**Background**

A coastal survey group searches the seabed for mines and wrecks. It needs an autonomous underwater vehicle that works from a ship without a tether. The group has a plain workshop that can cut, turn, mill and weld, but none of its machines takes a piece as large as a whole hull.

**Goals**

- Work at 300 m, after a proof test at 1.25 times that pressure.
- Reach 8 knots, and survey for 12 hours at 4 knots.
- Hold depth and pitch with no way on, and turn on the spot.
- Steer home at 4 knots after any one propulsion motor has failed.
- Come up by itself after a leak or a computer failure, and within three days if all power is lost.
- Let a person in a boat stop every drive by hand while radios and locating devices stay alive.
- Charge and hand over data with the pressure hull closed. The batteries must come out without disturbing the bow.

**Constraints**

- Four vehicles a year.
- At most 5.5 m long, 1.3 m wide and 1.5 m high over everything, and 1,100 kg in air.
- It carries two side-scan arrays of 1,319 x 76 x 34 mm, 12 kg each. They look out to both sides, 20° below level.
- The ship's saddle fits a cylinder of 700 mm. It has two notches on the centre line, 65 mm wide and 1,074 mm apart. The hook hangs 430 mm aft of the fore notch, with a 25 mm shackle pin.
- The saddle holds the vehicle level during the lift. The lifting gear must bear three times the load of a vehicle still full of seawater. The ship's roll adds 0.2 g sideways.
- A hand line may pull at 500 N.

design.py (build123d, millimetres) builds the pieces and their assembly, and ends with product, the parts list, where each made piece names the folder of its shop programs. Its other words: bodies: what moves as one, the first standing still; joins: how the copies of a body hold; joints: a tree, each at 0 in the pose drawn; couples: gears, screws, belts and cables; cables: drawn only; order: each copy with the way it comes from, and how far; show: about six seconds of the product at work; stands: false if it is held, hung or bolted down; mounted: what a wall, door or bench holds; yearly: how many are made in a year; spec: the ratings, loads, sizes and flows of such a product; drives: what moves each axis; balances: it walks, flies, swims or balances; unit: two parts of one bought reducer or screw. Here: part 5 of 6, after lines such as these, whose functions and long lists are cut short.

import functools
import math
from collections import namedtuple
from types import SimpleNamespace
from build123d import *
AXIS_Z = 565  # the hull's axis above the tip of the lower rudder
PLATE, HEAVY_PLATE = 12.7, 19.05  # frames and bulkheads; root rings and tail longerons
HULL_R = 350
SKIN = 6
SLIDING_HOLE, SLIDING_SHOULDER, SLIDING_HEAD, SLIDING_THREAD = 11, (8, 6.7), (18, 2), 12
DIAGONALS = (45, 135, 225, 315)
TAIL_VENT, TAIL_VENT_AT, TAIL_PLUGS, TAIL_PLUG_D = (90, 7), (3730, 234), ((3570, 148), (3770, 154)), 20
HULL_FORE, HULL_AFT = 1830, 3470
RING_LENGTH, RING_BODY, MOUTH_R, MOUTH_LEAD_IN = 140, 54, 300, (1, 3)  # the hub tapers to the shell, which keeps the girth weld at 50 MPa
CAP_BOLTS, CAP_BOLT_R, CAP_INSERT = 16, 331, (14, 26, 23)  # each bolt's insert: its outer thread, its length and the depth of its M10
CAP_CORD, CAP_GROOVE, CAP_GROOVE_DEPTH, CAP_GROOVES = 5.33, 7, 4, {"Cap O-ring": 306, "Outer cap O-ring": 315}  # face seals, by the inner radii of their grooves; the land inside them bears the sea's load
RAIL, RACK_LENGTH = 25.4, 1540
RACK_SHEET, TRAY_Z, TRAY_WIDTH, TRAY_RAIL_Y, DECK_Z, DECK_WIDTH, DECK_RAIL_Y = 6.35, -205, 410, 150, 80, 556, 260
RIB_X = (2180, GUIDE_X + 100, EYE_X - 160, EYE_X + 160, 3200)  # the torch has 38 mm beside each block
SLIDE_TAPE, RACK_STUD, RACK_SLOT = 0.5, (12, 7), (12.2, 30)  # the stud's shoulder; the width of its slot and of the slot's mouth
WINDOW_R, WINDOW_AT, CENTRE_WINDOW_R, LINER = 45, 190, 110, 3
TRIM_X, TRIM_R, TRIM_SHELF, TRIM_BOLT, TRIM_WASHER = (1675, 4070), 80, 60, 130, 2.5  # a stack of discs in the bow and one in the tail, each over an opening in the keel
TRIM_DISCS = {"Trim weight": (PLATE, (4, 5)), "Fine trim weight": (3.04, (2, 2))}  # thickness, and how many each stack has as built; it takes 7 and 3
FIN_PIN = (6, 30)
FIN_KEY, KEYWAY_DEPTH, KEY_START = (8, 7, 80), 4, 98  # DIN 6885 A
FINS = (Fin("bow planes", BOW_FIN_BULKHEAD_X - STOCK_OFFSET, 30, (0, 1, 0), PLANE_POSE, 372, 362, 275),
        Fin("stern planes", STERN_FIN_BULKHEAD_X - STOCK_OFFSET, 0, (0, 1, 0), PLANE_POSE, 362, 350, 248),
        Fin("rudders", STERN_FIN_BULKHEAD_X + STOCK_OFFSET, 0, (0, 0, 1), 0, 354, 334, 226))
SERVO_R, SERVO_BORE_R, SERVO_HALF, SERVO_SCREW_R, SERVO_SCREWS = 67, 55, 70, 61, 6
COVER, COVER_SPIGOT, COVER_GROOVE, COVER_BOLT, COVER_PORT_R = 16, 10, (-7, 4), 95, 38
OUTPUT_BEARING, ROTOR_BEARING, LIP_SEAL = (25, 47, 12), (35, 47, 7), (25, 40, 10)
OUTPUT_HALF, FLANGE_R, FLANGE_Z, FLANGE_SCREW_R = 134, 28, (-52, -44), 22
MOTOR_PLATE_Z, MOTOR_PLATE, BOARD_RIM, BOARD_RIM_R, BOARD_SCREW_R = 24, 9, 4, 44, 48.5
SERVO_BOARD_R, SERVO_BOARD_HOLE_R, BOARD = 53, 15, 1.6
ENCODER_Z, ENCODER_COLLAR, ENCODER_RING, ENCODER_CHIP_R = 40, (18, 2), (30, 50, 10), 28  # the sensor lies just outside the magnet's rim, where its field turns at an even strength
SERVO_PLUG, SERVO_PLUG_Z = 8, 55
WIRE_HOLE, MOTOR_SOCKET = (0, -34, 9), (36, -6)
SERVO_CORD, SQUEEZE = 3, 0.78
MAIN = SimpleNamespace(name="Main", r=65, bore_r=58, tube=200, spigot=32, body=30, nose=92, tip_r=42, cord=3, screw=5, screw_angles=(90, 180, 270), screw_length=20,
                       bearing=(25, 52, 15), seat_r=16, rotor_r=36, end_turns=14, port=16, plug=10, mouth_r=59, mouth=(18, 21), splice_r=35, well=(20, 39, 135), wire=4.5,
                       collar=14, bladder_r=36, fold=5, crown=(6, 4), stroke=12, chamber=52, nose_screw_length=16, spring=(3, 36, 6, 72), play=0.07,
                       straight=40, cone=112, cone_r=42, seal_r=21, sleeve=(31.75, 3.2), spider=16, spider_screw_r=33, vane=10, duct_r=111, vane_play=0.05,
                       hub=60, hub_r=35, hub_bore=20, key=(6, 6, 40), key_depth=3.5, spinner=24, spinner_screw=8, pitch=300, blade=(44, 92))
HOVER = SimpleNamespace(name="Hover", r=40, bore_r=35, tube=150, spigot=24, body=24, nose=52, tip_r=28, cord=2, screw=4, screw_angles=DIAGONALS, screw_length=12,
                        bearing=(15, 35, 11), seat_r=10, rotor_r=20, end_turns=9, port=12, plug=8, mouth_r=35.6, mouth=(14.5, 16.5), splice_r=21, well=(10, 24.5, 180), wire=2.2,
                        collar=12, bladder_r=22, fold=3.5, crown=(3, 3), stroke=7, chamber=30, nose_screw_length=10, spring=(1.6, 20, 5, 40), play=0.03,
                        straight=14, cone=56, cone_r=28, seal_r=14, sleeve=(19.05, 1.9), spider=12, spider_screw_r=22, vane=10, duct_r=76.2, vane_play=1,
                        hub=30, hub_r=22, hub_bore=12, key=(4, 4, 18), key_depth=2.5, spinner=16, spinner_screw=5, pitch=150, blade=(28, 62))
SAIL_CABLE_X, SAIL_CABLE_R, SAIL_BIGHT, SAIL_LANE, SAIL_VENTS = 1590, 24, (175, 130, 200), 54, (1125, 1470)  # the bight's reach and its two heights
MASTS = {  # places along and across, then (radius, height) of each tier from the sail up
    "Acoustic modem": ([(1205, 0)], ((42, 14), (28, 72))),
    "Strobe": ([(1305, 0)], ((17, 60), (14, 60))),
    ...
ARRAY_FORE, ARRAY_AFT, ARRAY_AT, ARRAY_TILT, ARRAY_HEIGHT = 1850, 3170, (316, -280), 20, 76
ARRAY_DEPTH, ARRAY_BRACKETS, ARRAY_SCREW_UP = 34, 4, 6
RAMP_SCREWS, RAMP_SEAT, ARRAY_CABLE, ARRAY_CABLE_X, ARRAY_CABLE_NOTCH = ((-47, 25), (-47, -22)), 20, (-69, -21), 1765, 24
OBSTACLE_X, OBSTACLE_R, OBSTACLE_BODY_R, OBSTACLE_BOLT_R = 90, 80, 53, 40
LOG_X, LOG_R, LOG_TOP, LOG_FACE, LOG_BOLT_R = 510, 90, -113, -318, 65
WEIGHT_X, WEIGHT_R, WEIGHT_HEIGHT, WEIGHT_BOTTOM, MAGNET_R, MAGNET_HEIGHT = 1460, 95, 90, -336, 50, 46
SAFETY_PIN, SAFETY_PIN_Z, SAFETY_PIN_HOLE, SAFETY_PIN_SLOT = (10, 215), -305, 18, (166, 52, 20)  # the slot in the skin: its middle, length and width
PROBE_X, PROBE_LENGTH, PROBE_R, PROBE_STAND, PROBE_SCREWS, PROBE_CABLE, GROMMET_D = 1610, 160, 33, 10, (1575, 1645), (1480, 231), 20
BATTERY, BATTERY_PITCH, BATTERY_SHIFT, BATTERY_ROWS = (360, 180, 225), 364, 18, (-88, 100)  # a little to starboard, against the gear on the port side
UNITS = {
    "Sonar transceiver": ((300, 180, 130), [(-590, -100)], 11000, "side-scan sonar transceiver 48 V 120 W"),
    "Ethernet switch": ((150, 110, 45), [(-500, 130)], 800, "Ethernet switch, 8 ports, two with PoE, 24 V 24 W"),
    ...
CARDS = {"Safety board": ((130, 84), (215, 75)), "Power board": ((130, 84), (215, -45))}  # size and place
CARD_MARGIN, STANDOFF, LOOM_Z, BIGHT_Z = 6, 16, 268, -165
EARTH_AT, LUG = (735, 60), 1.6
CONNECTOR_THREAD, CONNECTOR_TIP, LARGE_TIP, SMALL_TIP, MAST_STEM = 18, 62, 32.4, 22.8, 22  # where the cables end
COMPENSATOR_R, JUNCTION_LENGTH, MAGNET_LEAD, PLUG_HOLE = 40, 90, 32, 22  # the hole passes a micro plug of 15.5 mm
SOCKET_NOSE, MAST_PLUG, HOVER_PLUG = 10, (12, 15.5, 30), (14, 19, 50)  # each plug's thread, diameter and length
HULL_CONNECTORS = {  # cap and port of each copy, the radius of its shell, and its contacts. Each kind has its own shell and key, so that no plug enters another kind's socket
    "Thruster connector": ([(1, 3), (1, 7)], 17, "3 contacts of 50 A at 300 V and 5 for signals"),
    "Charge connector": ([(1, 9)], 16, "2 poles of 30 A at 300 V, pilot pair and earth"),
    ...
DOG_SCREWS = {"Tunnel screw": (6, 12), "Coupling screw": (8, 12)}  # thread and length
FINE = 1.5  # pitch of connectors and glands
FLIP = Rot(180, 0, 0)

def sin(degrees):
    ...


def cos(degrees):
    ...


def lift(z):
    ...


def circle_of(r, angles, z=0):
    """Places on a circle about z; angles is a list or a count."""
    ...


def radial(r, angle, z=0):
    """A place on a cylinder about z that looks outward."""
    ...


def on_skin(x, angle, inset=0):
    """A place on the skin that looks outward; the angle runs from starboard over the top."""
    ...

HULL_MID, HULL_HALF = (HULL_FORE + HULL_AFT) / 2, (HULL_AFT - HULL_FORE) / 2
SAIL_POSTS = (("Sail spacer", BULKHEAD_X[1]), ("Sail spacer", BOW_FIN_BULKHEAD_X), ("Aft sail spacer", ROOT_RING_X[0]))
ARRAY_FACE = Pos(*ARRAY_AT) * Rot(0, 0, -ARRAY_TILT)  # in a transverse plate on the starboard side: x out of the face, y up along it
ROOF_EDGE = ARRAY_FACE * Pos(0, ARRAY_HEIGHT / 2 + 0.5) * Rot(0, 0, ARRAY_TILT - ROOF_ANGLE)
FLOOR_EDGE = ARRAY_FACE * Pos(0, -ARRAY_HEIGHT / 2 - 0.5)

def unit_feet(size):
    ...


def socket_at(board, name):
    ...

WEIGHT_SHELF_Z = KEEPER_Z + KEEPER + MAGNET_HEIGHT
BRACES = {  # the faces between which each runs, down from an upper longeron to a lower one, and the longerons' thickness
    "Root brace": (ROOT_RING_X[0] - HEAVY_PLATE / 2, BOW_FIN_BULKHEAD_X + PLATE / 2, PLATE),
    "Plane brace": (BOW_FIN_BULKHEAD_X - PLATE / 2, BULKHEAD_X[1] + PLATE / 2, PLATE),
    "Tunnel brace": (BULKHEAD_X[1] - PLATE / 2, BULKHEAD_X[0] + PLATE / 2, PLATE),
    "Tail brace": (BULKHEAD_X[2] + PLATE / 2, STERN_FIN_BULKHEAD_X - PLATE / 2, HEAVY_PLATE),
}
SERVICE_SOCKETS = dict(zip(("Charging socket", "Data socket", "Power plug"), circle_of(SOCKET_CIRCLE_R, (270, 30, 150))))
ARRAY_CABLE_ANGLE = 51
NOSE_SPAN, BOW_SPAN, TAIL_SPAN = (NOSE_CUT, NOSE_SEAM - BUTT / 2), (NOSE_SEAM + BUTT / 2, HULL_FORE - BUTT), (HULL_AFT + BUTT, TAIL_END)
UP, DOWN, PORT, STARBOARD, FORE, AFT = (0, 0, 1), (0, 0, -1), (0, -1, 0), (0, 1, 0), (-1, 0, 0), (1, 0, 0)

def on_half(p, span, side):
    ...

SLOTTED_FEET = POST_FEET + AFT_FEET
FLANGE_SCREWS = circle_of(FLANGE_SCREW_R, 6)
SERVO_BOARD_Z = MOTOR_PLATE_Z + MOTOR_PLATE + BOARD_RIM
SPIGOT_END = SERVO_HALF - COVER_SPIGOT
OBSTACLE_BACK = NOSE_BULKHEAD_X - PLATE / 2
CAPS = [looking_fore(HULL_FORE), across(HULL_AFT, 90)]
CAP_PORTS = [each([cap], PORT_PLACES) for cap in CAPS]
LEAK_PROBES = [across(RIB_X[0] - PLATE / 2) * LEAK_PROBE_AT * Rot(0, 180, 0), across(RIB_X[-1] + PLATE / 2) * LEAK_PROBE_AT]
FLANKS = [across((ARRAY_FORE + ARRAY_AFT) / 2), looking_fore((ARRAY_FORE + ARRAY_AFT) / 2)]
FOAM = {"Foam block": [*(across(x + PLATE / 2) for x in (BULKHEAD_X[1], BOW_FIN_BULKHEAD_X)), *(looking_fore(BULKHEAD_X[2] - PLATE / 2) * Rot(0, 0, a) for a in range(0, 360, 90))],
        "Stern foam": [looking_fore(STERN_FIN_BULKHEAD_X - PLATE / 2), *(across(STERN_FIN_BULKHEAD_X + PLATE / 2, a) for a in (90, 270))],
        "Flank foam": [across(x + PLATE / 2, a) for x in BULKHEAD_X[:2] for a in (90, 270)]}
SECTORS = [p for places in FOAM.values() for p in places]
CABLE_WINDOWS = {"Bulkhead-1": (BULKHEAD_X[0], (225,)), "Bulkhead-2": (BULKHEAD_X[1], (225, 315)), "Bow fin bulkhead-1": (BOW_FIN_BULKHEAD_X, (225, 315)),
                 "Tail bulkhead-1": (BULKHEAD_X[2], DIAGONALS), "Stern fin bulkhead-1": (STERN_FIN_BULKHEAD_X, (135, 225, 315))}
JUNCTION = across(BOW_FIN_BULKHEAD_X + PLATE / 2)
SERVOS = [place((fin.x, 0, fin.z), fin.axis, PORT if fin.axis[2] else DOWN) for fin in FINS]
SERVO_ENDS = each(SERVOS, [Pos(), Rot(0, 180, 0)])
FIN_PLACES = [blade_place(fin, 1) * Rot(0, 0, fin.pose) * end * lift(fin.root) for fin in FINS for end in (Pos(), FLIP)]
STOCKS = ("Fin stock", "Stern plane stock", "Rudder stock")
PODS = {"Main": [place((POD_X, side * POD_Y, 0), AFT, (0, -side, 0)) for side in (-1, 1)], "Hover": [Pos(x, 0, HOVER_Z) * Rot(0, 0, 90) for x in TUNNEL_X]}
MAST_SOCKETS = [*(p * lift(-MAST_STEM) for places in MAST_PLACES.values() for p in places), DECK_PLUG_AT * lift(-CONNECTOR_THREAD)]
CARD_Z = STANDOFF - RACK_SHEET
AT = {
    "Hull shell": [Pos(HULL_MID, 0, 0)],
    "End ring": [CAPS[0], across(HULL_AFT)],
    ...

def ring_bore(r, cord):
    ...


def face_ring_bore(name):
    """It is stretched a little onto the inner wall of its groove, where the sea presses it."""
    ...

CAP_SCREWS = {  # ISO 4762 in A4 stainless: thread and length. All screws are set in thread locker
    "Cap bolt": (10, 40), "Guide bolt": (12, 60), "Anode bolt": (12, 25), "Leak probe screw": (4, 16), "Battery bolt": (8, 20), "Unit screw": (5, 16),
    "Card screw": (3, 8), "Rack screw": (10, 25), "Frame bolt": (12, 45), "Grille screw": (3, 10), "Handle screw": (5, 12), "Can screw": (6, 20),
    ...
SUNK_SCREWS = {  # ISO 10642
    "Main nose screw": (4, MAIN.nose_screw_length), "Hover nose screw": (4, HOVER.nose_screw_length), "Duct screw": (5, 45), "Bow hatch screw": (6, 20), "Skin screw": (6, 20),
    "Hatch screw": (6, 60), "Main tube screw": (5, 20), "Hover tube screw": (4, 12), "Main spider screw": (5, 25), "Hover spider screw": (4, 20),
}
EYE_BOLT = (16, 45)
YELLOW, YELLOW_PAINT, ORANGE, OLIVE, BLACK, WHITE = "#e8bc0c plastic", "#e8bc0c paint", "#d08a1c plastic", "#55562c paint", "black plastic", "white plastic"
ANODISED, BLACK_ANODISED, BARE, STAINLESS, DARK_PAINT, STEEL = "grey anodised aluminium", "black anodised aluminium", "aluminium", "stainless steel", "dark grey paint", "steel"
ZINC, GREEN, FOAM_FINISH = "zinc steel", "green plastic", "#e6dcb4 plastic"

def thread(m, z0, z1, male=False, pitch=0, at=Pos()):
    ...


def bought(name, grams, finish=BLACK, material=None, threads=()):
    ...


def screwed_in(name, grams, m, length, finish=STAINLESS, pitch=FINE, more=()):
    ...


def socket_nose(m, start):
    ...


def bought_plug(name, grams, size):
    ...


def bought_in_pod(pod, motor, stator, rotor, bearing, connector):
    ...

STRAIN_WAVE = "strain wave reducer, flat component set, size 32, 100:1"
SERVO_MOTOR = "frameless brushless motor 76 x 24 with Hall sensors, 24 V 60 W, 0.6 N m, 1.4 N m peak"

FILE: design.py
BOUGHT = {
    **{name: {"bought": f"ISO4762 M{m}x{length}", "finish": STAINLESS, "material": "stainless steel 316"} for name, (m, length) in CAP_SCREWS.items()},
    **{name: {"bought": f"ISO10642 M{m}x{length}", "finish": STAINLESS, "material": "stainless steel 316"} for name, (m, length) in SUNK_SCREWS.items()},
    **{name: {"bought": standard, "finish": STAINLESS, "material": "stainless steel 316"} for name, standard in (
        ("Frame dowel", "ISO2338 10x24"), ("Bush screw", "ISO4026 M5x8"), ("Mast nut", "ISO4035 M16x1.5"), ("Standoff", f"STANDOFF M3x{STANDOFF}"),
        ("Tail cap washer", "ISO7089 M8"), ("Skid washer", "ISO7089 M6"), ("Ramp washer", "ISO7089 M6"), ("Foam bolt", "ISO4017 M8x160"), ("Cone bolt", "ISO4017 M8x200"),
        ("Trim bolt", f"ISO4017 M12x{TRIM_BOLT}"), ("Trim washer", "ISO7089 M12"), ("Trim nut", "ISO7040 M12"), ("Rail washer", "ISO7089 M5"),
        ("Foam washer", "penny washer 8.4 x 30 x 2"), ("Fin pin", "centre-grooved pin ISO 8742 {}x{}".format(*FIN_PIN)), ("Fin key", "parallel key DIN 6885 A {}x{}x{}".format(*FIN_KEY)))},
    **{name: bought(f"dog-point set screw DIN 915 M{m}x{length}", m / 3, STAINLESS, "stainless steel 316", [thread(m, 0, m / 2 - length, True)]) for name, (m, length) in DOG_SCREWS.items()},
    "Eye bolt": bought("countersunk socket screw DIN EN ISO 10642 M{} x {}, A4-80".format(*EYE_BOLT), 85, STAINLESS, "stainless steel 316", [thread(16, -9, -EYE_BOLT[1], True)]),
    "Cap insert": bought("closed-end thread insert M10 in M14x1.5, bedded in sealant", 18, STAINLESS, "stainless steel 316",
                         [thread(CAP_INSERT[0], 0, -CAP_INSERT[1], True, FINE), thread(10, 0, -CAP_INSERT[2])]),
    "Rack stud": bought("wafer-head shoulder screw M10, shoulder {}x{}".format(*RACK_STUD), 32, STAINLESS, "stainless steel 316", [thread(10, 0, -16, True)]),
    **{name: bought("wafer-head shoulder screw M6, shoulder {}x{}".format(*SLIDING_SHOULDER), 9, STAINLESS, "stainless steel 316", [thread(6, 0, -SLIDING_THREAD, True)])
       for name in ("Sliding screw", "Hatch sliding screw")},
    "Slide tape": bought(f"self-adhesive polyamide slide tape {RAIL} x {SLIDE_TAPE}", 22, WHITE, "PA6"),
    **{name: {"bought": f"ORING {face_ring_bore(name)}x{CAP_CORD}", "material": "rubber NBR"} for name in CAP_GROOVES},
    "Cover O-ring": {"bought": f"ORING {ring_bore(SERVO_BORE_R, SERVO_CORD)}x{SERVO_CORD}", "material": "rubber NBR"},
    "Lip seal": bought("double lip shaft seal {}x{}x{}".format(*LIP_SEAL), 12, "black rubber", "rubber FKM"),
    **{f"Output bearing {part}": {"bought": "BEARING 6005"} for part in ("inner", "outer")},
    **{f"Rotor bearing {part}": bought("ball bearing 6807, 35 x 47 x 7", grams, STEEL) for part, grams in (("inner", 11), ("outer", 18))},
    "Servo stator": bought(SERVO_MOTOR, 300, "copper"),
    "Servo rotor": bought(SERVO_MOTOR, 95, STEEL),
    "Circular spline": bought(STRAIN_WAVE, 260, STEEL),
    "Flexspline": bought(STRAIN_WAVE, 110, STEEL, threads=[thread(4, FLANGE_Z[1], FLANGE_Z[1] + 8, at=p) for p in FLANGE_SCREWS]),
    "Wave generator": bought(STRAIN_WAVE, 150, STEEL),
    "Encoder ring": bought("ring magnet {1} x {0} x {2}, NdFeB N42H, magnetised across its diameter, nickel plated".format(*ENCODER_RING), 94, STEEL),
    "Servo connector": screwed_in("subsea bulkhead connector M12x1.5 with O-ring and keyed plug, 4 contacts, 5 A", 50, 12, 9, "black rubber"),
    "Oil nipple": screwed_in("self-sealing hose coupling M12x1.5 with bonded seal, for 8 mm hose", 22, 12, 9),
    "Servo oil plug": screwed_in(f"screw plug DIN 908 M{SERVO_PLUG}x1 with bonded seal", 6, SERVO_PLUG, 8, pitch=1),
    **bought_in_pod(MAIN, "frameless brushless motor 116 x 132 with Hall sensors, 120 V 3200 W, 20 N m, 36 N m peak", 5200, 2700, "BEARING 6205",
                    "bulkhead connector with keyed plug, 3 contacts of 50 A"),
    **bought_in_pod(HOVER, "frameless brushless motor 70 x 98 with Hall sensors, 120 V 800 W, 3.8 N m, 7 N m peak", 1400, 600, "BEARING 6202",
                    "bulkhead socket, keyed, 3 contacts of 15 A"),
    "Hover plug": bought_plug("keyed subsea plug, 3 contacts of 15 A and 5 for signals", 40, HOVER_PLUG),
    **{name: screwed_in(f"subsea bulkhead connector M20x1.5 with O-ring and keyed plug, shell size {2 * r}, {contacts}", 17 * r, 20, CONNECTOR_THREAD, "black rubber")
       for name, (_, r, contacts) in HULL_CONNECTORS.items()},
    "Depth sensor": screwed_in("pressure sensor 40 bar M20x1.5 with O-ring, 12 V 0.5 W", 260, 20, 18),
    "Depth switch": screwed_in("pressure switch M20x1.5 with O-ring, 2 A, closes at 0.3 bar and bears 60", 140, 20, 18),
    "Antenna connector": screwed_in("subsea bulkhead connector M20x1.5 with O-ring and keyed plug, three coaxial contacts of 50 ohms", 220, 20, 18, "black rubber"),
    "Vacuum port": screwed_in("vacuum test port M20x1.5 with O-ring and cap", 110, 20, 18),
    "Relief valve": screwed_in("pressure relief valve M20x1.5 with O-ring, 0.3 bar", 150, 20, 18),
    "Deck plug": screwed_in("subsea shorting plug with socket M16x1.5, 2 contacts: the stop switch", 110, 16, CONNECTOR_THREAD, "black rubber",
                            more=socket_nose(MAST_PLUG[0], -CONNECTOR_THREAD)),
    "Power plug": screwed_in("subsea feed-through socket M20x1.5, plugged from behind, 4 contacts, with a shorting plug: the main switch", 150, 20, CONNECTOR_THREAD, "black rubber"),
    "Mast plug": bought_plug("keyed subsea micro plug", 15, MAST_PLUG),
    "Charging socket": screwed_in("subsea feed-through socket M20x1.5, plugged from behind, with dummy plug: 2 poles of 30 A, pilot pair and earth", 200, 20, CONNECTOR_THREAD, "black rubber"),
    "Data socket": screwed_in("subsea Ethernet feed-through socket M20x1.5, plugged from behind, with dummy plug", 180, 20, CONNECTOR_THREAD, "black rubber"),
    "Earth lug": bought("crimp ring terminal M5 for 6 mm2", 2, "copper", "copper"),
    "Tail plug": bought(f"blind grommet {TAIL_PLUG_D} for a {SKIN} mm wall", 4, YELLOW, "rubber EPDM"),
    "Window liner": bought(f"rubber edge strip {PLATE} x {LINER}, cut to a ring of {2 * WINDOW_R}", 12, "black rubber", "rubber EPDM"),
    "Grommet": bought(f"split cable grommet 6 x {GROMMET_D} for a {SKIN} mm wall", 2, "black rubber", "rubber EPDM"),
    "Anode": bought("zinc anode 48 x 25", 270, "zinc", "zinc"),
    "Leak probe": bought("leak probe with two electrodes", 10),
    "Battery": bought("lithium-ion battery module 29.6 V 93 Ah with protection, cell monitor and thermistor", 24000, "#30507c paint",
                      threads=[thread(8, 0, 20, at=Pos(side * (BATTERY[0] / 2 - 40), 0)) for side in (-1, 1)]),
    **{name: bought(sold_as, grams, "dark grey paint", threads=[thread(5, 0, 12.5, at=p) for p in unit_feet(size)]) for name, (size, _, grams, sold_as) in UNITS.items()},
    "Compensator": bought("spring-loaded oil compensator 0.4 litre, 0.5 bar, with level rod, filling and relief valves; filled to half its stroke", 1500),
    "Junction box": bought("potted subsea junction box, one trunk and six branches, each lead with a plug", 900),
    "Release magnet": bought("potted permanent holding magnet 100 x 46, 3000 N, released by 12 V 9 W, with micro socket", 2300, ZINC, threads=[thread(10, 0, -22)]),
    "Release link": bought("corrodible release bolt M10 x 40, magnesium, whose head parts after 48 hours in the sea", 10, "zinc", threads=[thread(10, -22, -40, True)]),
    "Safety pin": bought("ball detent pin {} x {} with stem, ring and lanyard".format(*SAFETY_PIN), 260, STAINLESS, "stainless steel 316"),
    "Velocity log": bought("Doppler velocity log 600 kHz, 24 V 8 W", 9000, threads=[thread(8, 0, -20, at=p) for p in circle_of(LOG_BOLT_R, DIAGONALS)]),
    "Obstacle sonar": bought("forward-looking obstacle sonar, 24 V 20 W", 4200, "#34363c plastic", threads=[thread(6, 0, 15, at=p) for p in circle_of(OBSTACLE_BOLT_R, 4)]),
    "Sonar array": bought("side-scan sonar transducer array 1320 x 76, urethane-faced, with micro socket", 12000),
    "Probe": bought("conductivity, temperature and sound velocity probe, 12 V 1 W, with micro socket", 1400, "#55565c plastic"),
    "Pinger": bought("locator pinger 37.5 kHz with its own cell", 190),
    **{name: screwed_in(f"potted {sold_as}, M16x1.5 stem with micro socket", grams, 16, 18, finish, more=socket_nose(MAST_PLUG[0], -MAST_STEM)) for name, sold_as, grams, finish in (
        ("Acoustic modem", "acoustic modem head 24 V 30 W", 750, BLACK), ("Strobe", "strobe light 12 V 1 W", 220, "#77705c plastic"),
        ("Transponder", "positioning transponder 24 V 5 W with its own back-up cell", 380, BLACK), ("Radio beacon", "satellite recovery beacon 12 V 1 W with its own back-up cell", 170, "grey plastic"),
        ("GNSS antenna", "GNSS receiver 24 V 0.5 W", 190, WHITE), ("WLAN antenna", "coaxial-fed WLAN antenna", 80, "dark grey plastic"), ("Whip antenna", "coaxial-fed UHF whip antenna", 380, "#2c2c30 plastic"))},
}


def copies(name, part=0, of=1):
    """The names of a piece's copies, or of one of several equal shares of them."""
    count = len(AT[name]) // of
    return [f"{name}-{part * count + k + 1}" for k in range(count)]


def where(copy):
    name, _, number = copy.rpartition("-")
    return AT[name][int(number) - 1]


def point(p):
    """A point measured from the hull's axis, in the product's frame."""
    return [round(v, 2) for v in Vector(p) + Vector(0, 0, AXIS_Z)]


def put(names, way=UP, travel=900):
    return {"put": [names] if isinstance(names, str) else names, "from": [round(v, 5) for v in Vector(way)], "travel": travel}


def led(names, *moves):
    """A step by several straight moves, from its place outward."""
    return {"put": [names] if isinstance(names, str) else names, "path": [[round(v, 3) for v in move] for move in moves]}


def driven(names, travel=45, then=lambda at: ()):
    """Steps for screws and the like: each comes along its own axis; then gives the rest of its way out."""
    ways = {}
    for name in names:
        moves = (way_of(where(name), z=travel), *then(where(name)))
        ways.setdefault(tuple(tuple(round(v, 3) + 0 for v in move) for move in moves), []).append(name)
    return [led(group, *moves) for moves, group in ways.items()]


def between_longerons(at):
    return [400 * max((Vector(way) for way in (UP, DOWN, PORT, STARBOARD)), key=at.position.dot)]


def between_braces(at):
    return [(0, 0, math.copysign(400, at.position.Z))]


def through_mouth(at):
    return [*([(0, 0, 250)] if at.position.Z < -MOUTH_R else []), (math.copysign(450, at.position.X - HULL_MID), 0, 0)]


def group(name, steps, *moves):
    """Built aside, then put in as one."""
    return [{"group": name, "steps": steps}, led("@" + name, *moves)]


def way_of(at, x=0, y=0, z=0):
    return (at * Pos(x, y, z)).position - at.position


def washered(screw, washer, travel):
    """Each screw goes in with its washer on."""
    return [step for one, other in zip(copies(screw), copies(washer))
            for step in group(f"{one.lower()} with washer", [put(one), put(other, way_of(where(one), z=-1), 150)], way_of(where(one), z=travel))]


def bearing(kind, k):
    return [f"{kind} inner-{k}", f"{kind} outer-{k}"]


def servo_steps(k):
    n, out, back = k + 1, way_of(SERVOS[k], z=1), way_of(SERVOS[k], z=-1)
    mine = functools.partial(copies, part=k, of=len(FINS))
    rotor = [put(f"Rotor shaft-{n}"), put(f"Servo rotor-{n}", out, 80), put(bearing("Rotor bearing", 2 * n - 1), back, 60), put(bearing("Rotor bearing", 2 * n), out, 60)]
    steps = [put(f"Servo housing-{n}"), put(f"Servo stator-{n}", out, 100), *group(f"rotor {n}", rotor, out * 120), put(f"Motor plate-{n}", out, 80), put(f"Servo board-{n}", out, 80),
             *driven(mine("Board screw"), 80), put([f"Circular spline-{n}", f"Flexspline-{n}", f"Wave generator-{n}"], back, 80), *driven(mine("Gear screw"), 80),
             put(f"Output shaft-{n}", back, 220), *driven(mine("Flange screw"), 110), put(f"Encoder hub-{n}", out, 110), put(f"Encoder ring-{n}", out, 110)]
    for end, way, port in ((2 * n - 1, out, f"Servo connector-{n}"), (2 * n, back, f"Oil nipple-{n}")):
        cover = [put(f"Servo cover-{end}"), put(f"Lip seal-{end}", -way, 40), put(f"Cover O-ring-{end}", -way, 20), *driven([port])]
        steps += [put(bearing("Output bearing", end), way, 90), *group(f"cover {end}", cover, way * 100), *driven(copies("Cover screw", end - 1, 2 * len(FINS)), 90)]
    return steps + driven(mine("Servo oil plug"))


def fin_drive_steps(k):
    """The servo slides down its bulkhead; keys, couplings and pillow blocks follow."""
    steps = [*group(f"servo {k + 1}", servo_steps(k), (0, 0, 600)), *driven(copies("Servo bolt", k, len(FINS)), 45, between_braces if k < 2 else lambda at: ())]
    for end in (2 * k + 1, 2 * k + 2):
        out = way_of(SERVO_ENDS[end - 1], z=1)
        block = [put(f"Pillow block-{end}"), *(step for kind in ("Stock bush", "Bush screw") for step in driven(copies(kind, end - 1, 2 * len(FINS))))]
        steps += [put(f"Fin key-{end}", out, 320), put(f"Coupling-{end}", out, 320), *group(f"pillow block {end}", block, out * 200), *driven(copies("Block bolt", end - 1, 2 * len(FINS)))]
    return steps


def stock_steps(k):
    return [*driven(copies(STOCKS[k]), 300), *driven(copies("Coupling screw", k, len(FINS)), 60, between_braces if k == 2 else lambda at: ())]


PROPELLERS = {"Main": ["Port propeller-1", "Starboard propeller-1"], "Hover": copies("Hover propeller")}


def pod_steps(pod, k):
    aft, fore = way_of(PODS[pod.name][k], z=1), way_of(PODS[pod.name][k], z=-1)

    def mine(part):
        return copies(f"{pod.name} {part}", k, 2)

    front, *pair = (bearing(f"{pod.name} bearing", 3 * k + j) for j in (1, 2, 3))
    rotor = [put(mine("shaft")), put(mine("rotor"), aft, 400), put(front, fore, 40), *(put(rings, aft, 260) for rings in pair)]
    label, screws = f"{pod.name.lower()} {k + 1}", mine("tube screw")
    steps = [put(mine("tube")), put(mine("stator"), fore, 200),
             *group(f"body {label}", [put(mine("body")), put(mine("O-ring")[0], aft, 20), *driven(mine("connector"))], fore * 60), *driven(screws[:len(screws) // 2]), *group(f"rotor {label}", rotor, aft * 220),
             *group(f"cone {label}", [put(mine("cone")), put(mine("O-ring")[1], fore, 20)], aft * 250), *driven(screws[len(screws) // 2:]),
             put(mine("sleeve"), aft, 220), put(mine("seal seat") + mine("seal head"), aft, 140), put(mine("spider"), aft, 110), *driven(mine("spider screw"), 110),
             put(mine("key"), way_of(PODS[pod.name][k], x=1), 130), put(PROPELLERS[pod.name][k], aft, 90), put(mine("spinner"), aft, 40),
             put(mine("lock washer"), aft, 30), *driven(mine("spinner screw")),
             put(mine("bladder"), fore, 40), put(mine("piston"), fore, 30), put(mine("spring"), fore, 40), put(mine("nose"), fore, 100), *driven(mine("nose screw")),
             *driven(mine("oil plug"))]
    return steps + ([put(f"Duct-{k + 1}", aft, 140), *driven(copies("Duct screw", k, 2), 60)] if pod is MAIN else [])


def frame_steps(longeron, plates, ring, braces):
    """Welded in a jig: the plates are set on one longeron, and the others follow."""
    first, *others = copies(longeron)
    return [put(first), *(put(name, way_of(where(first), y=-1)) for name in plates), *(put(name, way_of(where(name), y=1), 400) for name in others), put(ring, way_of(where(ring), z=-1), 60),
            *(put([f"{name}-{k}" for name in braces], side, 200) for k, side in ((1, PORT), (2, STARBOARD)))]


def tunnel_steps(k):
    return [put(f"Tunnel web-{2 * k + 1}", DOWN, 200), put(f"Tunnel web-{2 * k + 2}", UP, 200), put(f"Tunnel-{k + 1}", UP, 720)]


def hover_steps(k):
    top, bottom = copies("Grille", k, 2)
    handle = [put(top), put("Stern handle-1"), *driven(copies("Handle screw"))]
    screws = copies("Tunnel screw", k, 2)
    seats, locks = (driven(pair, 30, lambda at: [(0, math.copysign(70, at.position.Y), 0), (0, 0, 400)]) for pair in (screws[1::2], screws[::2]))
    return [*seats, *group(f"hover thruster {k + 1}", pod_steps(HOVER, k), (0, 0, 650)), *locks, put(f"Hover plug-{k + 1}", STARBOARD, 40),
            *(group("stern grille", handle, (0, 0, 60)) if k else [put(top)]), put(bottom, DOWN, 60), *driven(copies("Grille screw", k, 2))]


def cap_steps(k):
    ports = [name for kind in (*HULL_CONNECTORS, "Antenna connector", "Depth sensor", "Depth switch", "Vacuum port", "Relief valve") for name in copies(kind) if (where(name).position.X > HULL_MID) == k]
    rings = [put(f"{name}-{k + 1}", way_of(CAPS[k], z=-1), 60) for name in CAP_GROOVES]
    cap = [put(f"End cap-{k + 1}"), *rings, *driven(ports + copies("Frame dowel", k, 2))]
    return [*driven(copies("Cap insert", k, 2)), *group(f"end cap {k + 1}", cap, way_of(CAPS[k], z=100)), *driven(copies("Cap bolt", k, 2), 180)]


def skin_steps(name, span, side):
    return [put(f"{name}-1", side, 700), *driven([s for s in copies("Skin screw") + copies("Sliding screw") if on_half(where(s), span, side)])]


def foam_steps(k, block):
    """The block comes in between two longerons with its bolts in it; they are then done up with a spanner."""
    at, kind = where(block), "Foam" if k < len(SECTORS) else "Cone"
    sleeves, bolts = (copies(f"Foam {part}", k, len(SECTORS)) if kind == "Foam" else copies(f"Cone {part}") for part in ("sleeve", "bolt"))
    fittings = [put(names, way_of(at, z=1), 250) for names in (sleeves, copies("Foam washer", k, len(SECTORS) + 1), bolts)]
    return group(f"foam {k + 1}", [put(block), *fittings], *((way_of(at, z=14), way_of(at, y=400)) if kind == "Foam" else (way_of(at, z=23), way_of(at, y=600))))


def trim_steps():
    """Through the openings in the keel, disc by disc."""
    discs = sorted((name for kind in TRIM_DISCS for name in copies(kind)), key=lambda name: -where(name).position.Z)
    return [*(put(name, DOWN, 200) for name in discs), put(copies("Trim washer"), DOWN, 200), put(copies("Trim nut"), DOWN, 200)]


RAMP_COPIES = {"Right ramp-1": 1, "Left ramp-1": -1, "Right ramp-2": -1, "Left ramp-2": 1}  # the side on which each lies
SPACER_FRAMES = {"Sail spacer-1": "Bulkhead-2", "Sail spacer-2": "Bow fin bulkhead-1", "Aft sail spacer-1": "Root ring-1"}
BOW_PLATES = ["Nose bulkhead-1", "Bulkhead-1", "Bulkhead-2", "Bow fin bulkhead-1"]
TAIL_PLATES = ["Tail bulkhead-1", "Stern fin bulkhead-1", "Fore yoke-1", "Aft yoke-1"]
*BOW_BRACES, TAIL_BRACE = BRACES
ROOT_HALVES = {"Starboard bow root-1": "Upper bow-1", "Port bow root-1": "Upper bow-1", "Stern plane root-1": "Starboard tail-1", "Stern plane root-2": "Port tail-1",
               "Rudder root-1": "Starboard tail-1", "Rudder root-2": "Port tail-1", "Mirrored rudder root-1": "Port tail-1", "Mirrored rudder root-2": "Starboard tail-1"}
MAST_COPIES = [name for kind in MASTS for name in copies(kind)]
ORDER = [
    put("Hull shell-1"), *(put(name, AFT, 1600) for name in copies("Hull rib")), put(copies("Rack guide"), AFT, 1600),
    *driven(copies("End ring"), 100), put(["Lifting block-1", "Guide block-1"]), *driven(["Flank boss-1"]),
    put(copies("Rack rail"), AFT, 1700), put(copies("Sonar bracket", 0, 2), (0, 1, -1), 200), put(copies("Sonar bracket", 1, 2), (0, -1, -1), 200),
    *(put(name, way_of(flank * edge, x=1), 200) for kind, edge in (("Sonar roof", ROOF_EDGE), ("Sonar floor", FLOOR_EDGE)) for name, flank in zip(copies(kind), FLANKS)),
    *driven(copies("Leak probe"), 30, through_mouth), *driven(copies("Leak probe screw"), 30, through_mouth),
    led(copies("Slide tape"), (0, 0, 10), (1700, 0, 0)), *driven(copies("Rack stud"), 30, through_mouth),
    *group("battery rack", [put("Battery tray-1"), put(copies("Battery")), *driven(copies("Battery bolt"))], (1700, 0, 0)), *driven(copies("Rack screw")[:2], 30, through_mouth),
    *group("electronics rack", [put("Electronics deck-1"), put(copies("Standoff"), DOWN, 30), put("Earth lug-1"), put("Earth screw-1"),
                                put([name for kind in (*UNITS, *CARDS) for name in copies(kind)]), *driven(copies("Unit screw") + copies("Card screw"))], (1700, 0, 0)), *driven(copies("Rack screw")[2:], 30, through_mouth),
    *cap_steps(0), *cap_steps(1),
    *group("lifting eye", [put("Eye plate-1"), put("Lifting bail-1")], (0, 0, 100)), put(copies("Guide post")), *driven(copies("Eye bolt") + copies("Guide bolt"), 160),
    *group("bow frame", [*frame_steps("Bow longeron", BOW_PLATES, "Root ring-1", BOW_BRACES), put("Log shelf-1", DOWN, 400), put("Weight shelf-1", DOWN, 400), put("Weight guide-1", DOWN, 200),
                         put("Bow trim shelf-1", DOWN, 200), *tunnel_steps(0), put(copies("Hatch rail"), PORT, 100), put(list(SPACER_FRAMES), UP, 100)], (-250, 0, 0)),
    *group("tail frame", [*frame_steps("Tail longeron", TAIL_PLATES, "Root ring-2", [TAIL_BRACE]), *tunnel_steps(1), put("Socket plate-1", STARBOARD, 200),
                          put("Tail trim shelf-1", DOWN, 200), put(copies("Skin lug"), AFT, 30)], (250, 0, 0)),
    *driven(copies("Frame bolt"), 50, between_longerons), *driven(copies("Window liner"), 20, between_braces), *driven([f"{name}-1" for name in SERVICE_SOCKETS], 100),
    *driven(copies("Trim bolt"), 140), put("Compensator-2", UP, 600), *driven(copies("Can screw", 1, 3)),
    *hover_steps(0), *hover_steps(1), *(step for k in range(len(FINS)) for step in fin_drive_steps(k)), *stock_steps(1), *stock_steps(2),
    put("Anode-1"), *driven(copies("Anode")[1:], 10, between_longerons), *driven(copies("Anode bolt"), 40, between_longerons),
    put("Tail cap-1", AFT, 400), *washered("Tail cap bolt", "Tail cap washer", 120),
    *(step for k, side in enumerate((PORT, STARBOARD)) for step in group(f"main thruster {k + 1}", pod_steps(MAIN, k), Vector(side) * 400)), *driven(copies("Foot bolt"), 111, lambda at: [way_of(at, z=30) + Vector(-120, 0, 0), (0, 0, -400)]),
    put("Compensator-1", DOWN, 300), put("Junction box-1", UP, 500), *driven(copies("Can screw", 0, 3) + copies("Can screw", 2, 3)),
    put("Obstacle sonar-1", FORE, 100), put(["Velocity log-1", "Release magnet-1"], DOWN, 300), *driven(copies("Obstacle sonar screw") + copies("Log bolt") + ["Magnet bolt-1"]),
    *(step for k, block in enumerate(name for kind in (*FOAM, "Cone foam") for name in copies(kind)) for step in foam_steps(k, block)),
    *skin_steps("Upper bow", BOW_SPAN, UP), *stock_steps(0), *skin_steps("Lower bow", BOW_SPAN, DOWN), *skin_steps("Upper nose", NOSE_SPAN, UP), *skin_steps("Lower nose", NOSE_SPAN, DOWN),
    *skin_steps("Port tail", TAIL_SPAN, PORT), *skin_steps("Starboard tail", TAIL_SPAN, STARBOARD), put("Hatch-1", STARBOARD, 100), *driven(copies("Hatch screw"), 80),
    put("Bow hatch-1", PORT, 100), *driven(copies("Bow hatch screw") + copies("Hatch sliding screw")),
    put("Tail skid-1", DOWN, 300), *washered("Skid screw", "Skid washer", 120),
    *driven(copies("Sonar array"), 200), *driven(copies("Array screw")),
    *(put(ramp, (0, side, -1), 300) for ramp, side in RAMP_COPIES.items()), *washered("Ramp screw", "Ramp washer", 130),
    *driven(["Grommet-1", *copies("Tail plug")], 20), *driven(["Pinger-1", "Probe-1"], 200), *driven(["Flank screw-1"], 100), put("Blister-1", (0, -1, -1), 200), *driven(copies("Flank screw")[1:], 120),
    *(step for root in ROOT_HALVES for step in driven([root], 250)), *driven(copies("Fin"), 150), *driven(copies("Fin pin")),
    *group("sail", [put("Sail-1"), put("Mast plate-1", DOWN, 150), put(MAST_COPIES), *driven(["Deck plug-1"]), *driven(copies("Mast nut")[:-1], 130), *driven(copies("Mast nut")[-1:], 20),
                    *(step for k in (1, 2) for step in group(f"guard {k}", [put(f"Guard rail-{k}"), put(f"Guard post-{k}", DOWN, 40)], (0, 0, 300))),
                    *driven(["Tow loop-1"]), *driven(copies("Rail screw")[len(SLOTTED_FEET):], 30), *washered("Rail screw", "Rail washer", 30),
                    *driven(copies("Mast plug"), -15, lambda at: [(0, 0, -130)])], (0, 0, 300)),
    *driven(copies("Sail screw"), 320),
    *group("drop weight", [put("Drop weight-1"), put("Keeper-1"), *driven(["Release link-1"], 100)], (0, 0, -300)), *driven(["Safety pin-1"], 320), *trim_steps(),
]


def paired(a, b, how):
    return [[one, other, how] for one, other in zip(copies(a), copies(b))]


def all_to(name, host, how):
    """Each share of a piece's copies is joined to one copy of the host."""
    return [[one, other, how] for k, other in enumerate(copies(host)) for one in copies(name, k, len(AT[host]))]


def pod_joins(pod):
    name = pod.name + " {}"
    spigots = [f"{pod.name} {part}-{k}" for k in (1, 2) for part in ("body", "cone")]
    return [*([ring, spigot, "press"] for ring, spigot in zip(copies(name.format("O-ring")), spigots)), *paired(name.format("stator"), name.format("tube"), "glue"), *paired(name.format("rotor"), name.format("shaft"), "glue"),
            *all_to(name.format("bearing inner"), name.format("shaft"), "press"),  # the outer rings slide into their seats; retaining compound holds the aft pair
            *([name.format(f"bearing outer-{3 * k + j}"), name.format(f"cone-{k + 1}"), "glue"] for k in (0, 1) for j in (2, 3)),
            *paired(name.format("seal head"), name.format("shaft"), "press"), *paired(name.format("seal seat"), name.format("cone"), "press")]


JOINS = [
    # TIG welds of the pressure hull, the two frames, the lifting eye and the guard rails
    *(["Hull shell-1", name, "weld"] for kind in ("End ring", "Hull rib", "Lifting block", "Guide block", "Sonar roof", "Sonar floor") for name in copies(kind)),
    ["Flank boss-1", "End ring-1", "weld"], *([name, f"Rack rail-{k}", "glue"] for k, name in enumerate(copies("Slide tape"), 1)),
    *([rail, rib, "weld"] for rail in copies("Rack rail") + copies("Rack guide") for rib in copies("Hull rib")),
    *([name, "End ring-1" if where(name).position.X < HULL_FORE + RING_LENGTH else "Hull shell-1", "weld"] for name in copies("Sonar bracket")),
    *all_to("Sonar bracket", "Sonar roof", "weld"), *all_to("Sonar bracket", "Sonar floor", "weld"),
    *([name, plate, "weld"] for name in copies("Bow longeron") for plate in [*BOW_PLATES, "Root ring-1"]),
    *([name, plate, "weld"] for name in copies("Tail longeron") for plate in [*TAIL_PLATES, "Root ring-2"]),
    *([f"{name}-{k}", f"{'Tail' if name == TAIL_BRACE else 'Bow'} longeron-{n}", "weld"] for name in BRACES for k, pair in ((1, (2, 3)), (2, (1, 4))) for n in pair),
    ["Log shelf-1", "Nose bulkhead-1", "weld"], ["Log shelf-1", "Bulkhead-1", "weld"], ["Weight shelf-1", "Bow fin bulkhead-1", "weld"], ["Socket plate-1", "Tail bulkhead-1", "weld"],
    ["Weight guide-1", "Weight shelf-1", "weld"], *([f"{end} trim shelf-1", f"{end} longeron-{n}", "weld"] for end in ("Bow", "Tail") for n in (3, 4)),
    *([rail, plate, "weld"] for rail in copies("Hatch rail") for plate in ("Bow fin bulkhead-1", "Root ring-1")), *([lug, "Root ring-2", "weld"] for lug in copies("Skin lug")),
    *([name, frame, "weld"] for name, frame in SPACER_FRAMES.items()),
    *all_to("Tunnel web", "Tunnel", "weld"), *([web, plate, "weld"] for k, plate in enumerate(("Bulkhead-1", "Tail bulkhead-1")) for web in copies("Tunnel web", k, 2)),
    ["Lifting bail-1", "Eye plate-1", "weld"], *paired("Guard post", "Guard rail", "weld"),
    *all_to("Frame dowel", "End cap", "press"), *all_to("Standoff", "Electronics deck", "press"), ["Keeper-1", "Release magnet-1", "magnet"], ["Safety pin-1", "Weight guide-1", "snap"],
    *(join for name in CAP_GROOVES for join in paired(name, "End cap", "press")),  # O-rings, here and on the thrusters, are only stretched into their grooves
    *([liner, plate, "glue"] for liner, plate in zip(copies("Window liner"), (plate for plate, (_, angles) in CABLE_WINDOWS.items() for _ in angles))),
    *([root, half, "glue"] for root, half in ROOT_HALVES.items()),
    *paired("Servo stator", "Servo housing", "glue"), *paired("Servo rotor", "Rotor shaft", "glue"), *paired("Wave generator", "Rotor shaft", "glue"),
    *all_to("Rotor bearing inner", "Rotor shaft", "press"),  # all outer rings slide into their seats; retaining compound holds one on each shaft
    *([name, f"Motor plate-{k}", "glue"] for k, name in enumerate(copies("Rotor bearing outer")[1::2], 1)), *paired("Output bearing outer", "Servo cover", "glue")[::2],
    *all_to("Output bearing inner", "Output shaft", "press"), *paired("Lip seal", "Servo cover", "press"),
    *paired("Encoder hub", "Output shaft", "press"), *paired("Encoder ring", "Encoder hub", "glue"), *all_to("Stock bush", "Pillow block", "press"),
    *([pin, stock, "press"] for k, stock in enumerate(name for kind in STOCKS for name in copies(kind)) for pin in copies("Fin pin", k, len(FIN_PLACES))),
    # The fins' pins grip by their grooves, which aren't drawn
    *pod_joins(MAIN), *pod_joins(HOVER),
]

THRUSTERS = [("port propeller", MAIN, 0), ("starboard propeller", MAIN, 1), ("bow hover propeller", HOVER, 0), ("stern hover propeller", HOVER, 1)]
BODIES = {
    "hull": ["Hull shell-1"],
    **{fin.name: [name for kind in ("Output shaft", "Flexspline", "Flange screw", "Encoder hub", "Encoder ring", "Output bearing inner", "Fin key", "Coupling", "Coupling screw", "Fin", "Fin pin")
                  for name in copies(kind, k, len(FINS))] + copies(STOCKS[k]) for k, fin in enumerate(FINS)},
    **{f"{fin.name} rotor": [name for kind in ("Rotor shaft", "Servo rotor", "Wave generator", "Rotor bearing inner") for name in copies(kind, k, len(FINS))] for k, fin in enumerate(FINS)},
    **{body: [PROPELLERS[pod.name][k], *(name for part in ("shaft", "rotor", "bearing inner", "sleeve", "seal head", "key", "spinner", "lock washer", "spinner screw")
                                        for name in copies(f"{pod.name} {part}", k, 2))]
       for body, pod, k in THRUSTERS},
}


def hinge(name, at, **more):
    return {"name": name, "type": "hinge", "on": "hull", "moves": name, "at": point(at.position), "axis": [round(v) for v in at.z_axis.direction], **more}

# Electrics
# 118 V: two strings of four battery modules (22 kWh) and a 100 A main fuse feed two buses, each by its own contactor with precharge. Both poles float against the hull.
#   Drive bus, behind the contactor: the four thruster drivers and the servos' converter. Hotel bus, behind the hotel contactor: the 48 V and 24 V converters.
#   So missions are loaded, sonar data read and the pack charged with every drive dead, and neither a stop nor an abort blacks out computers, modem, transponder or radios.
#   The battery manager lives on the pack. It reads each module's cells and thermistor by a daisy chain, the current by its shunt, and the insulation, and reports by CAN.
#   One of its relays lies in the coil circuit of each contactor. The third closes the two-pole charge contactor, and only while a charger's pilot stands on the socket under the hatch,
#   which is otherwise dead. That socket's earth core has its own screw on the deck.
#   Main thrusters: a driver each, 33 A and limited to 50, on 3 x 6 mm2 with the Hall leads in one 14 mm cable. Hover thrusters: a driver each, 8 A and limited to 15, 9 mm cable.
# 24 V for the servos, 12 A, from their converter, by three fused ways of the power board that have their own inlet.
#   Each servo takes 2.5 A (3.6 A peak) and CAN on four cores; its own board drives the motor, and reads the Hall sensors and the output encoder.
# 48 V, 6 A, from its converter: the sonar transceiver, which drives the two arrays through coaxial cables.
# 24 V, 25 A, from its converter, by fused ways of the power board: two computers, inertial unit, velocity log, obstacle sonar, acoustic modem, transponder and GNSS receiver,
#   and the Ethernet switch, which feeds the WLAN radio and the UHF modem. Coaxial cables run from these two to their three antennas. The transponder has a back-up cell.
# 12 V, 3 A, stepped down on the power board, by fused ways: depth sensor, probe and the safety board. Servos and sensors share the board's CAN bus.
# 12.8 V emergency battery: the safety board, which holds the two contactors' coils (0.5 and 0.2 A), pulses the drop weight's magnet (0.75 A), and feeds strobe and beacon, each by its own fuse.
#   The hotel contactor's coil runs through the power plug under the hatch, which is the main switch; without that plug and the stop plug the board sleeps (0.15 mA).
#   The contactor's coil runs through the stop plug on the sail: pulling it stops every drive and disarms the board.
#   The 12 V rail or the charger's pilot (13.8 V, 2 A) feeds the board and the emergency charger, so that a flat emergency battery locks nothing out. The pilot holds the drives off.
#   The first computer arms the board for a dive over the heartbeat's line. From then on a leak or a lost heartbeat opens the contactor and drops the weight.
#   The magnet's circuit runs through the depth switch, which is open above 3 m. The board watches a trickle through the magnet, and won't arm if its lead is open.
#   On deck a test plug in the power plug's socket also bridges the depth switch: the release is fired before each dive, and the weight falls 4 mm onto its safety pin.
#   That pin stays in on the hook, and is drawn by its lanyard over the water. If all current fails, the weight's link corrodes through in two days.
# No drive has a brake. Thruster drivers and servos take their orders from the first computer on a CAN bus.
# Leads hang in a bight behind each cap, so that it can be drawn back 300 mm and unplugged. The battery's leads part at touch-proof plugs at the deck's aft edge.

def cable(d, corners, finish="black rubber"):
    """Straight runs between the corners, which are rounded."""
    corners = [Vector(p.position if isinstance(p, Location) else p) for p in corners]
    through = []
    for k, (a, b) in enumerate(zip(corners, corners[1:])):
        way, first, last = (b - a).normalized(), k == 0, k == len(corners) - 2
        bend = min(3.5 * d, (b - a).length * (0.9 if first or last else 0.45))
        through += [["hull", point(p), [round(v, 4) for v in way]] for p in (a + way * bend * (not first), b - way * bend * (not last))]
    return {"d": d, "finish": finish, "through": through}


def leaving(at, *heights):
    return [at * lift(z) for z in heights]


def from_port(end, k):
    return leaving(CAP_PORTS[end][k], CONNECTOR_TIP, CONNECTOR_TIP + 42)


def to_drive(name, k, tip):
    return leaving(AT[name][k], tip + 48, tip)


def to_hover(k):
    return leaving(AT["Hover plug"][k], -HOVER_PLUG[2] - 40, -HOVER_PLUG[2])


def lane(y, z, *stations):
    return [(x, y, z) for x in stations]


def array_cable(k, angle):
    side = -1 if angle > 90 else 1
    hole, back = (Vector(0, side * p.X, p.Y) for p in ((ARRAY_FACE * Pos(*p)).position for p in (ARRAY_CABLE, (-ARRAY_DEPTH, 0))))
    slant = [(ARRAY_CABLE_X + r - HULL_R + SKIN / 2, r * cos(angle), r * sin(angle)) for r in (300, HULL_R + 9)]
    return cable(7, [*from_port(0, k), (TRIM_X[0] - TRIM_SHELF, *slant[0][1:]), *slant, *(hole + Vector(ARRAY_FORE + x, 0, 0) for x in (-25, 50)), back + Vector(ARRAY_FORE + 110, 0, 0)])


ANTENNAS = (5, 6, 7)  # by their count along the sail


def sail_cable(k, socket):
    """From the junction box, or for an antenna from the fore cap, through a bight that lets the sail be lifted 300 mm, up through the skin, and past the spacers to one fitting's plug."""
    dx, dy = 15 * cos(40 * k), 15 * sin(40 * k)
    x, (reach, low, high), z = SAIL_CABLE_X + dx, SAIL_BIGHT, HULL_R + 27
    plug, below = leaving(socket, -MAST_PLUG[2], -MAST_PLUG[2] - 26)
    start = ([CAP_PORTS[0][2] * Pos(dx / 3, dy / 3, CONNECTOR_TIP + out) for out in (0, 40)] if k in ANTENNAS else [JUNCTION * Pos(dy, -dx, JUNCTION_LENGTH), (x, dy, -dx)])
    bight = [(x, dy, low - dy), (x, reach + dy, low - dy), (x, reach + dy, high + dy), (x, dy, high + dy)]
    way, far = math.copysign(1, below.position.X - x), below.position.X
    passed = [post for _, post in SAIL_POSTS if min(x, far) < post < max(x, far) and abs(below.position.Y) < 1]
    return cable(5, [*start, *bight, (x, dy, z), *((post + way * along, -SAIL_LANE, z) for post in passed for along in (-30, 24)), below, plug])


def terminal(name, slot=0, k=0):
    """A socket on a board by its name, or on top of a unit by its count from the middle."""
    return AT[name][k] * (Pos(*socket_at(name, slot), BOARD) if name in CARDS else Pos(12 * slot, 0, BATTERY[2] if name == "Battery" else UNITS[name][0][2]))


def loom(d, y, *ends):
    """A lead inside the pressure hull: it rises from each end to the loom under the ribs; to a cap it comes down at y, and hangs in a bight."""
    def riser(at):
        p = at.position
        if abs(p.X - HULL_MID) > RACK_LENGTH / 2:
            bight = ((HULL_HALF + 40, BIGHT_Z), (HULL_HALF - 40, BIGHT_Z), (HULL_HALF - 40, LOOM_Z - 45), (HULL_HALF - 85, LOOM_Z))
            return [p, at * lift(45), *((HULL_MID + math.copysign(x, p.X - HULL_MID), y, z) for x, z in bight)]
        return [p, (p.X, p.Y, LOOM_Z), *([(p.X, math.copysign(95, p.Y), LOOM_Z)] if abs(p.Y) > 135 else [])]
    return cable(d, [*riser(ends[0]), *reversed(riser(ends[1]))], "orange plastic" if d > 6 else "grey plastic")


def inside_port(end, k):
    return CAP_PORTS[end][k] * lift(-CONNECTOR_THREAD) * FLIP


def round_the_deck(d, start, y, end, finish):
    """From a battery module aft under the deck, up round its edge, and forward to a unit."""
    x, low, high = HULL_MID + RACK_LENGTH / 2 + 22, start.position.Z + 32, end.position.Z + 70
    return cable(d, [*leaving(start, 0, 32), (start.position.X + 50, y, low), (x, y, low), (x, y, high), *leaving(end, 70, 0)], finish)


def battery_string(side):
    """Four modules in series, and the chain that reads their cell monitors."""
    first, row = 4 * side, BATTERY_ROWS[side]
    leads = [round_the_deck(9, terminal("Battery", 8 * pole, k), row + 30 * pole, terminal("Fuse block", pole * (2 + side)), "orange plastic") for pole, k in ((-1, first), (1, first + 3))]
    for k in range(first, first + 3):
        out, back = terminal("Battery", 2, k), terminal("Battery", -2, k + 1)
        leads += [cable(9, [*leaving(terminal("Battery", 8, k), 0, 34), *leaving(terminal("Battery", -8, k + 1), 34, 0)], "orange plastic"),
                  cable(4, [*leaving(out, 0, 24), out * Pos(40, 16, 24), back * Pos(-40, 16, 24), *leaving(back, 24, 0)], "grey plastic")]
    return [*leads, round_the_deck(4, terminal("Battery", 2, first + 3), row + 45, terminal("Battery manager", 2 + side), "grey plastic")]


def leak_lead(k):
    probe, x = LEAK_PROBES[k] * Pos(0, 9, 4), (RIB_X[0] - 50, RIB_X[-1] + 50)[k]
    arc = [(x, 318 * cos(a), 318 * sin(a)) for a in range(-70, 31, 20)]
    return cable(3, [probe, probe * Pos(0, 20), *arc, (x, 130, LOOM_Z), *leaving(terminal("Safety board", ("fore leak", "aft leak")[k]), LOOM_Z - DECK_Z - CARD_Z, 0)], "grey plastic")


def motor_leads(pod, at):
    """Three phases and the Hall lead: from the connector round the chamber, where they have slack, and up the well."""
    (_, well_r, angle), r, leads = pod.well, 0.62 * pod.splice_r, []
    for k in range(4):
        u, v = (0.72 * pod.wire * f(90 * k + 45) for f in (cos, sin))
        middle, low, high = v - pod.body / 2, v - pod.body, v - 0.3 * pod.body
        loop = [p.position for a, z in ((0, middle), (-75, low), (-150, low), (angle - 360, high)) for p in circle_of(r + u, [a], z)]
        well = [(Rot(0, 0, angle) * Pos(well_r - v, u, z)).position for z in (high, pod.spigot + 2)]
        leads.append(cable(pod.wire, [at * Pos(*p) for p in ((pod.r - 11, u, middle), *loop, *well)]))
    return leads


def servo_leads(at):
    """From the connector once round the shaft to the board, so that it is plugged before the cover goes on; and from the stator up through the motor plate and over to the board."""
    top = SERVO_BOARD_Z + BOARD
    turn = circle_of(BOARD_SCREW_R, range(120, 421, 30), SPIGOT_END - 6)
    return [cable(4, [at * p for p in (*(Pos(0, COVER_PORT_R, z) for z in (SERVO_HALF + COVER - 9, SPIGOT_END - 3)), *turn, *(Pos(0, COVER_PORT_R, z) for z in (top + 12, top)))]),
            cable(3, [*(at * Pos(*WIRE_HOLE[:2], z) for z in (MOTOR_PLATE_Z - 3, top + 14)), *(at * Pos(*MOTOR_SOCKET, z) for z in (top + 14, top))])]


FORE_SIGNALS = ((0, "Ethernet switch", 2), (0, "Power board", "obstacle sonar"), (1, "Power board", "probe"), (2, "WLAN radio", -2), (2, "UHF modem", -2), (2, "UHF modem", -1),
                (3, "Power board", "sail"), (3, "Safety board", "stop plug"), (3, "Safety board", "lights"), (4, "Safety board", "magnet"), (5, "Power board", "bow servo"),
                (9, "Power board", "velocity log"))  # port, unit, socket
AFT_SIGNALS = ((0, "Ethernet switch", 1), (1, "Power board", "depth sensor"), (2, "Power board", "rudder servo"), (4, "Safety board", "depth switch"), (8, "Power board", "stern servo"),
               (5, "Safety board", "power plug"), (9, "Safety board", "shore"), (9, "Battery manager", 1))
DECK_LEADS = [  # diameter, then unit, slot and copy at each end
    (9, ("Fuse block", 1), ("Contactor", 2)), (9, ("Contactor", -2), ("Fuse block", -1)),
    *((d, ("Fuse block", 0), (driver, -2, k)) for d, driver in ((12, "Main driver"), (8, "Hover driver")) for k in (0, 1)),
    (7, ("Fuse block", 1), ("Hotel contactor", 1)), (7, ("Hotel contactor", -1), ("Fuse block", -1)),
    *((7, ("Fuse block", 0), (f"{name} converter", 3)) for name in ("48 V", "24 V", "Servo")), (7, ("Servo converter", -3), ("Power board", "servo inlet")),
    (7, ("48 V converter", -3), ("Sonar transceiver", 6)), (8, ("24 V converter", -3), ("Power board", "inlet")),
    *((5, ("Power board", way), unit) for way, unit in (("first computer", ("Computer", 5, 0)), ("second computer", ("Computer", 5, 1)), ("inertial unit", ("Inertial unit", 3)),
                                                        ("Ethernet switch", ("Ethernet switch", 4)), ("safety board", ("Safety board", "supply")))),
    *((5, ("Ethernet switch", n - 3), unit) for n, unit in enumerate((("Computer", -5, 0), ("Computer", -5, 1), ("Sonar transceiver", 4), ("Inertial unit", -3)))),
    *((4, ("Computer", n - 2), unit) for n, unit in enumerate((*((driver, 0, k) for driver in ("Main driver", "Hover driver") for k in (0, 1)), ("Safety board", "heartbeat"), ("Power board", "bus")))),
    (5, ("Ethernet switch", -4), ("WLAN radio", 2)), (5, ("Ethernet switch", 3), ("UHF modem", 2)),
    (5, ("Emergency battery", 0), ("Safety board", "battery")), (5, ("Emergency charger", 0), ("Safety board", "charger")),
    (4, ("Safety board", "contactor"), ("Battery manager", -3)), (4, ("Battery manager", -3), ("Contactor", 0)), (4, ("Battery manager", -2), ("Charge contactor", 0)),
    (4, ("Safety board", "hotel"), ("Battery manager", -2)), (4, ("Battery manager", -2), ("Hotel contactor", 0)),
    (4, ("Battery manager", -1), ("Computer", 4)), (12, ("Battery manager", 0), ("Fuse block", 0)), (10, ("Fuse block", 0), ("Charge contactor", -2)),
]
CABLES = [
    # Pressure hull
    *battery_string(0), *battery_string(1), leak_lead(0), leak_lead(1),
    *(loom(d, 0, terminal(*a), terminal(*b)) for d, a, b in DECK_LEADS),
    *(loom(5, 8 * n - 40, terminal(*socket), inside_port(0, k)) for n, (k, *socket) in enumerate(FORE_SIGNALS)),
    *(loom(6, -60 - 8 * n, terminal("Sonar transceiver", -2 - 2 * n), inside_port(0, 7 + n)) for n in (0, 1)),
    *(loom(5, 8 * n - 50, terminal(*socket), inside_port(1, k)) for n, (k, *socket) in enumerate(AFT_SIGNALS)),
    loom(9, 70, terminal("Hover driver", 2, 0), inside_port(0, 6)), loom(9, 20, terminal("Hover driver", 2, 1), inside_port(1, 6)),
    loom(10, 55, terminal("Charge contactor", 2), inside_port(1, 9)), loom(5, 70, AT["Earth lug"][0] * Pos(-17, 0, LUG), inside_port(1, 9)),
    *(loom(12, 90 * side, terminal("Main driver", 2, n), inside_port(1, k)) for n, (side, k) in enumerate(((-1, 3), (1, 7)))),
    # Bow
    cable(8, [*from_port(0, 0), *lane(-134, -152, 1500, 700), (650, -150, 0), (430, 0, 0), (OBSTACLE_BACK, 0, 0)]),
    cable(8, [*from_port(0, 9), *lane(-122, -128, 1510, 700), (620, -122, -30), (LOG_X, 0, -30), (LOG_X, 0, LOG_TOP)]),
    cable(8, [*from_port(0, 5), *lane(134, -152, 1500, 1290), *to_drive("Servo connector", 0, SMALL_TIP)]),
    cable(9, [*from_port(0, 6), *lane(122, -128, 1510, 980), *to_hover(0)]),
    cable(6, [*from_port(0, 4), *(Pos(WEIGHT_X + MAGNET_LEAD, 0, z) for z in (-100, WEIGHT_SHELF_Z))]),
    cable(12, [*from_port(0, 3), *leaving(JUNCTION * Pos(0, 28), JUNCTION_LENGTH + 60, JUNCTION_LENGTH)]),
    cable(6, [*from_port(0, 1), *leaving(on_skin(*PROBE_CABLE), -80, 36), *(AT["Probe"][0] * Pos(0, PROBE_LENGTH / 2 + y, PROBE_STAND + PROBE_R) for y in (22, 0))]),
    array_cable(7, -ARRAY_CABLE_ANGLE), array_cable(8, 180 + ARRAY_CABLE_ANGLE),
    *(sail_cable(k, socket) for k, socket in enumerate(MAST_SOCKETS)),
    # Tail
    *(cable(14, [*from_port(1, k), *lane(122 * side, -130, 3730, 4330), *to_drive("Main connector", n, LARGE_TIP)]) for n, (side, k) in enumerate(((-1, 3), (1, 7)))),
    cable(9, [*from_port(1, 6), (3725, 140, -140), (3800, 140, -155), *to_hover(1)]),
    cable(8, [*from_port(1, 8), *lane(128, 125, 3730, 3950), *to_drive("Servo connector", 1, SMALL_TIP)]),
    cable(8, [*from_port(1, 2), *lane(-132, 122, 3730, 4230), *to_drive("Servo connector", 2, SMALL_TIP)]),
    *(cable(d, [*from_port(1, k), *lane(y, z, 3730, 3775), *leaving(AT[name][0], -CONNECTOR_THREAD - 70, -CONNECTOR_THREAD)])
      for d, k, y, z, name in ((10, 9, 124, 104, "Charging socket"), (8, 0, 106, 120, "Data socket"), (6, 5, 112, -106, "Power plug"))),
    # Inside the drives
    *(lead for pod in (MAIN, HOVER) for at in PODS[pod.name] for lead in motor_leads(pod, at)), *(lead for at in SERVOS for lead in servo_leads(at)),
    *(cable(8, [*leaving(AT["Compensator"][k] * radial(COMPENSATOR_R, 0, 110), 0, 70), *to_drive("Oil nipple", k, SMALL_TIP)], "clear") for k in (0, 1)),
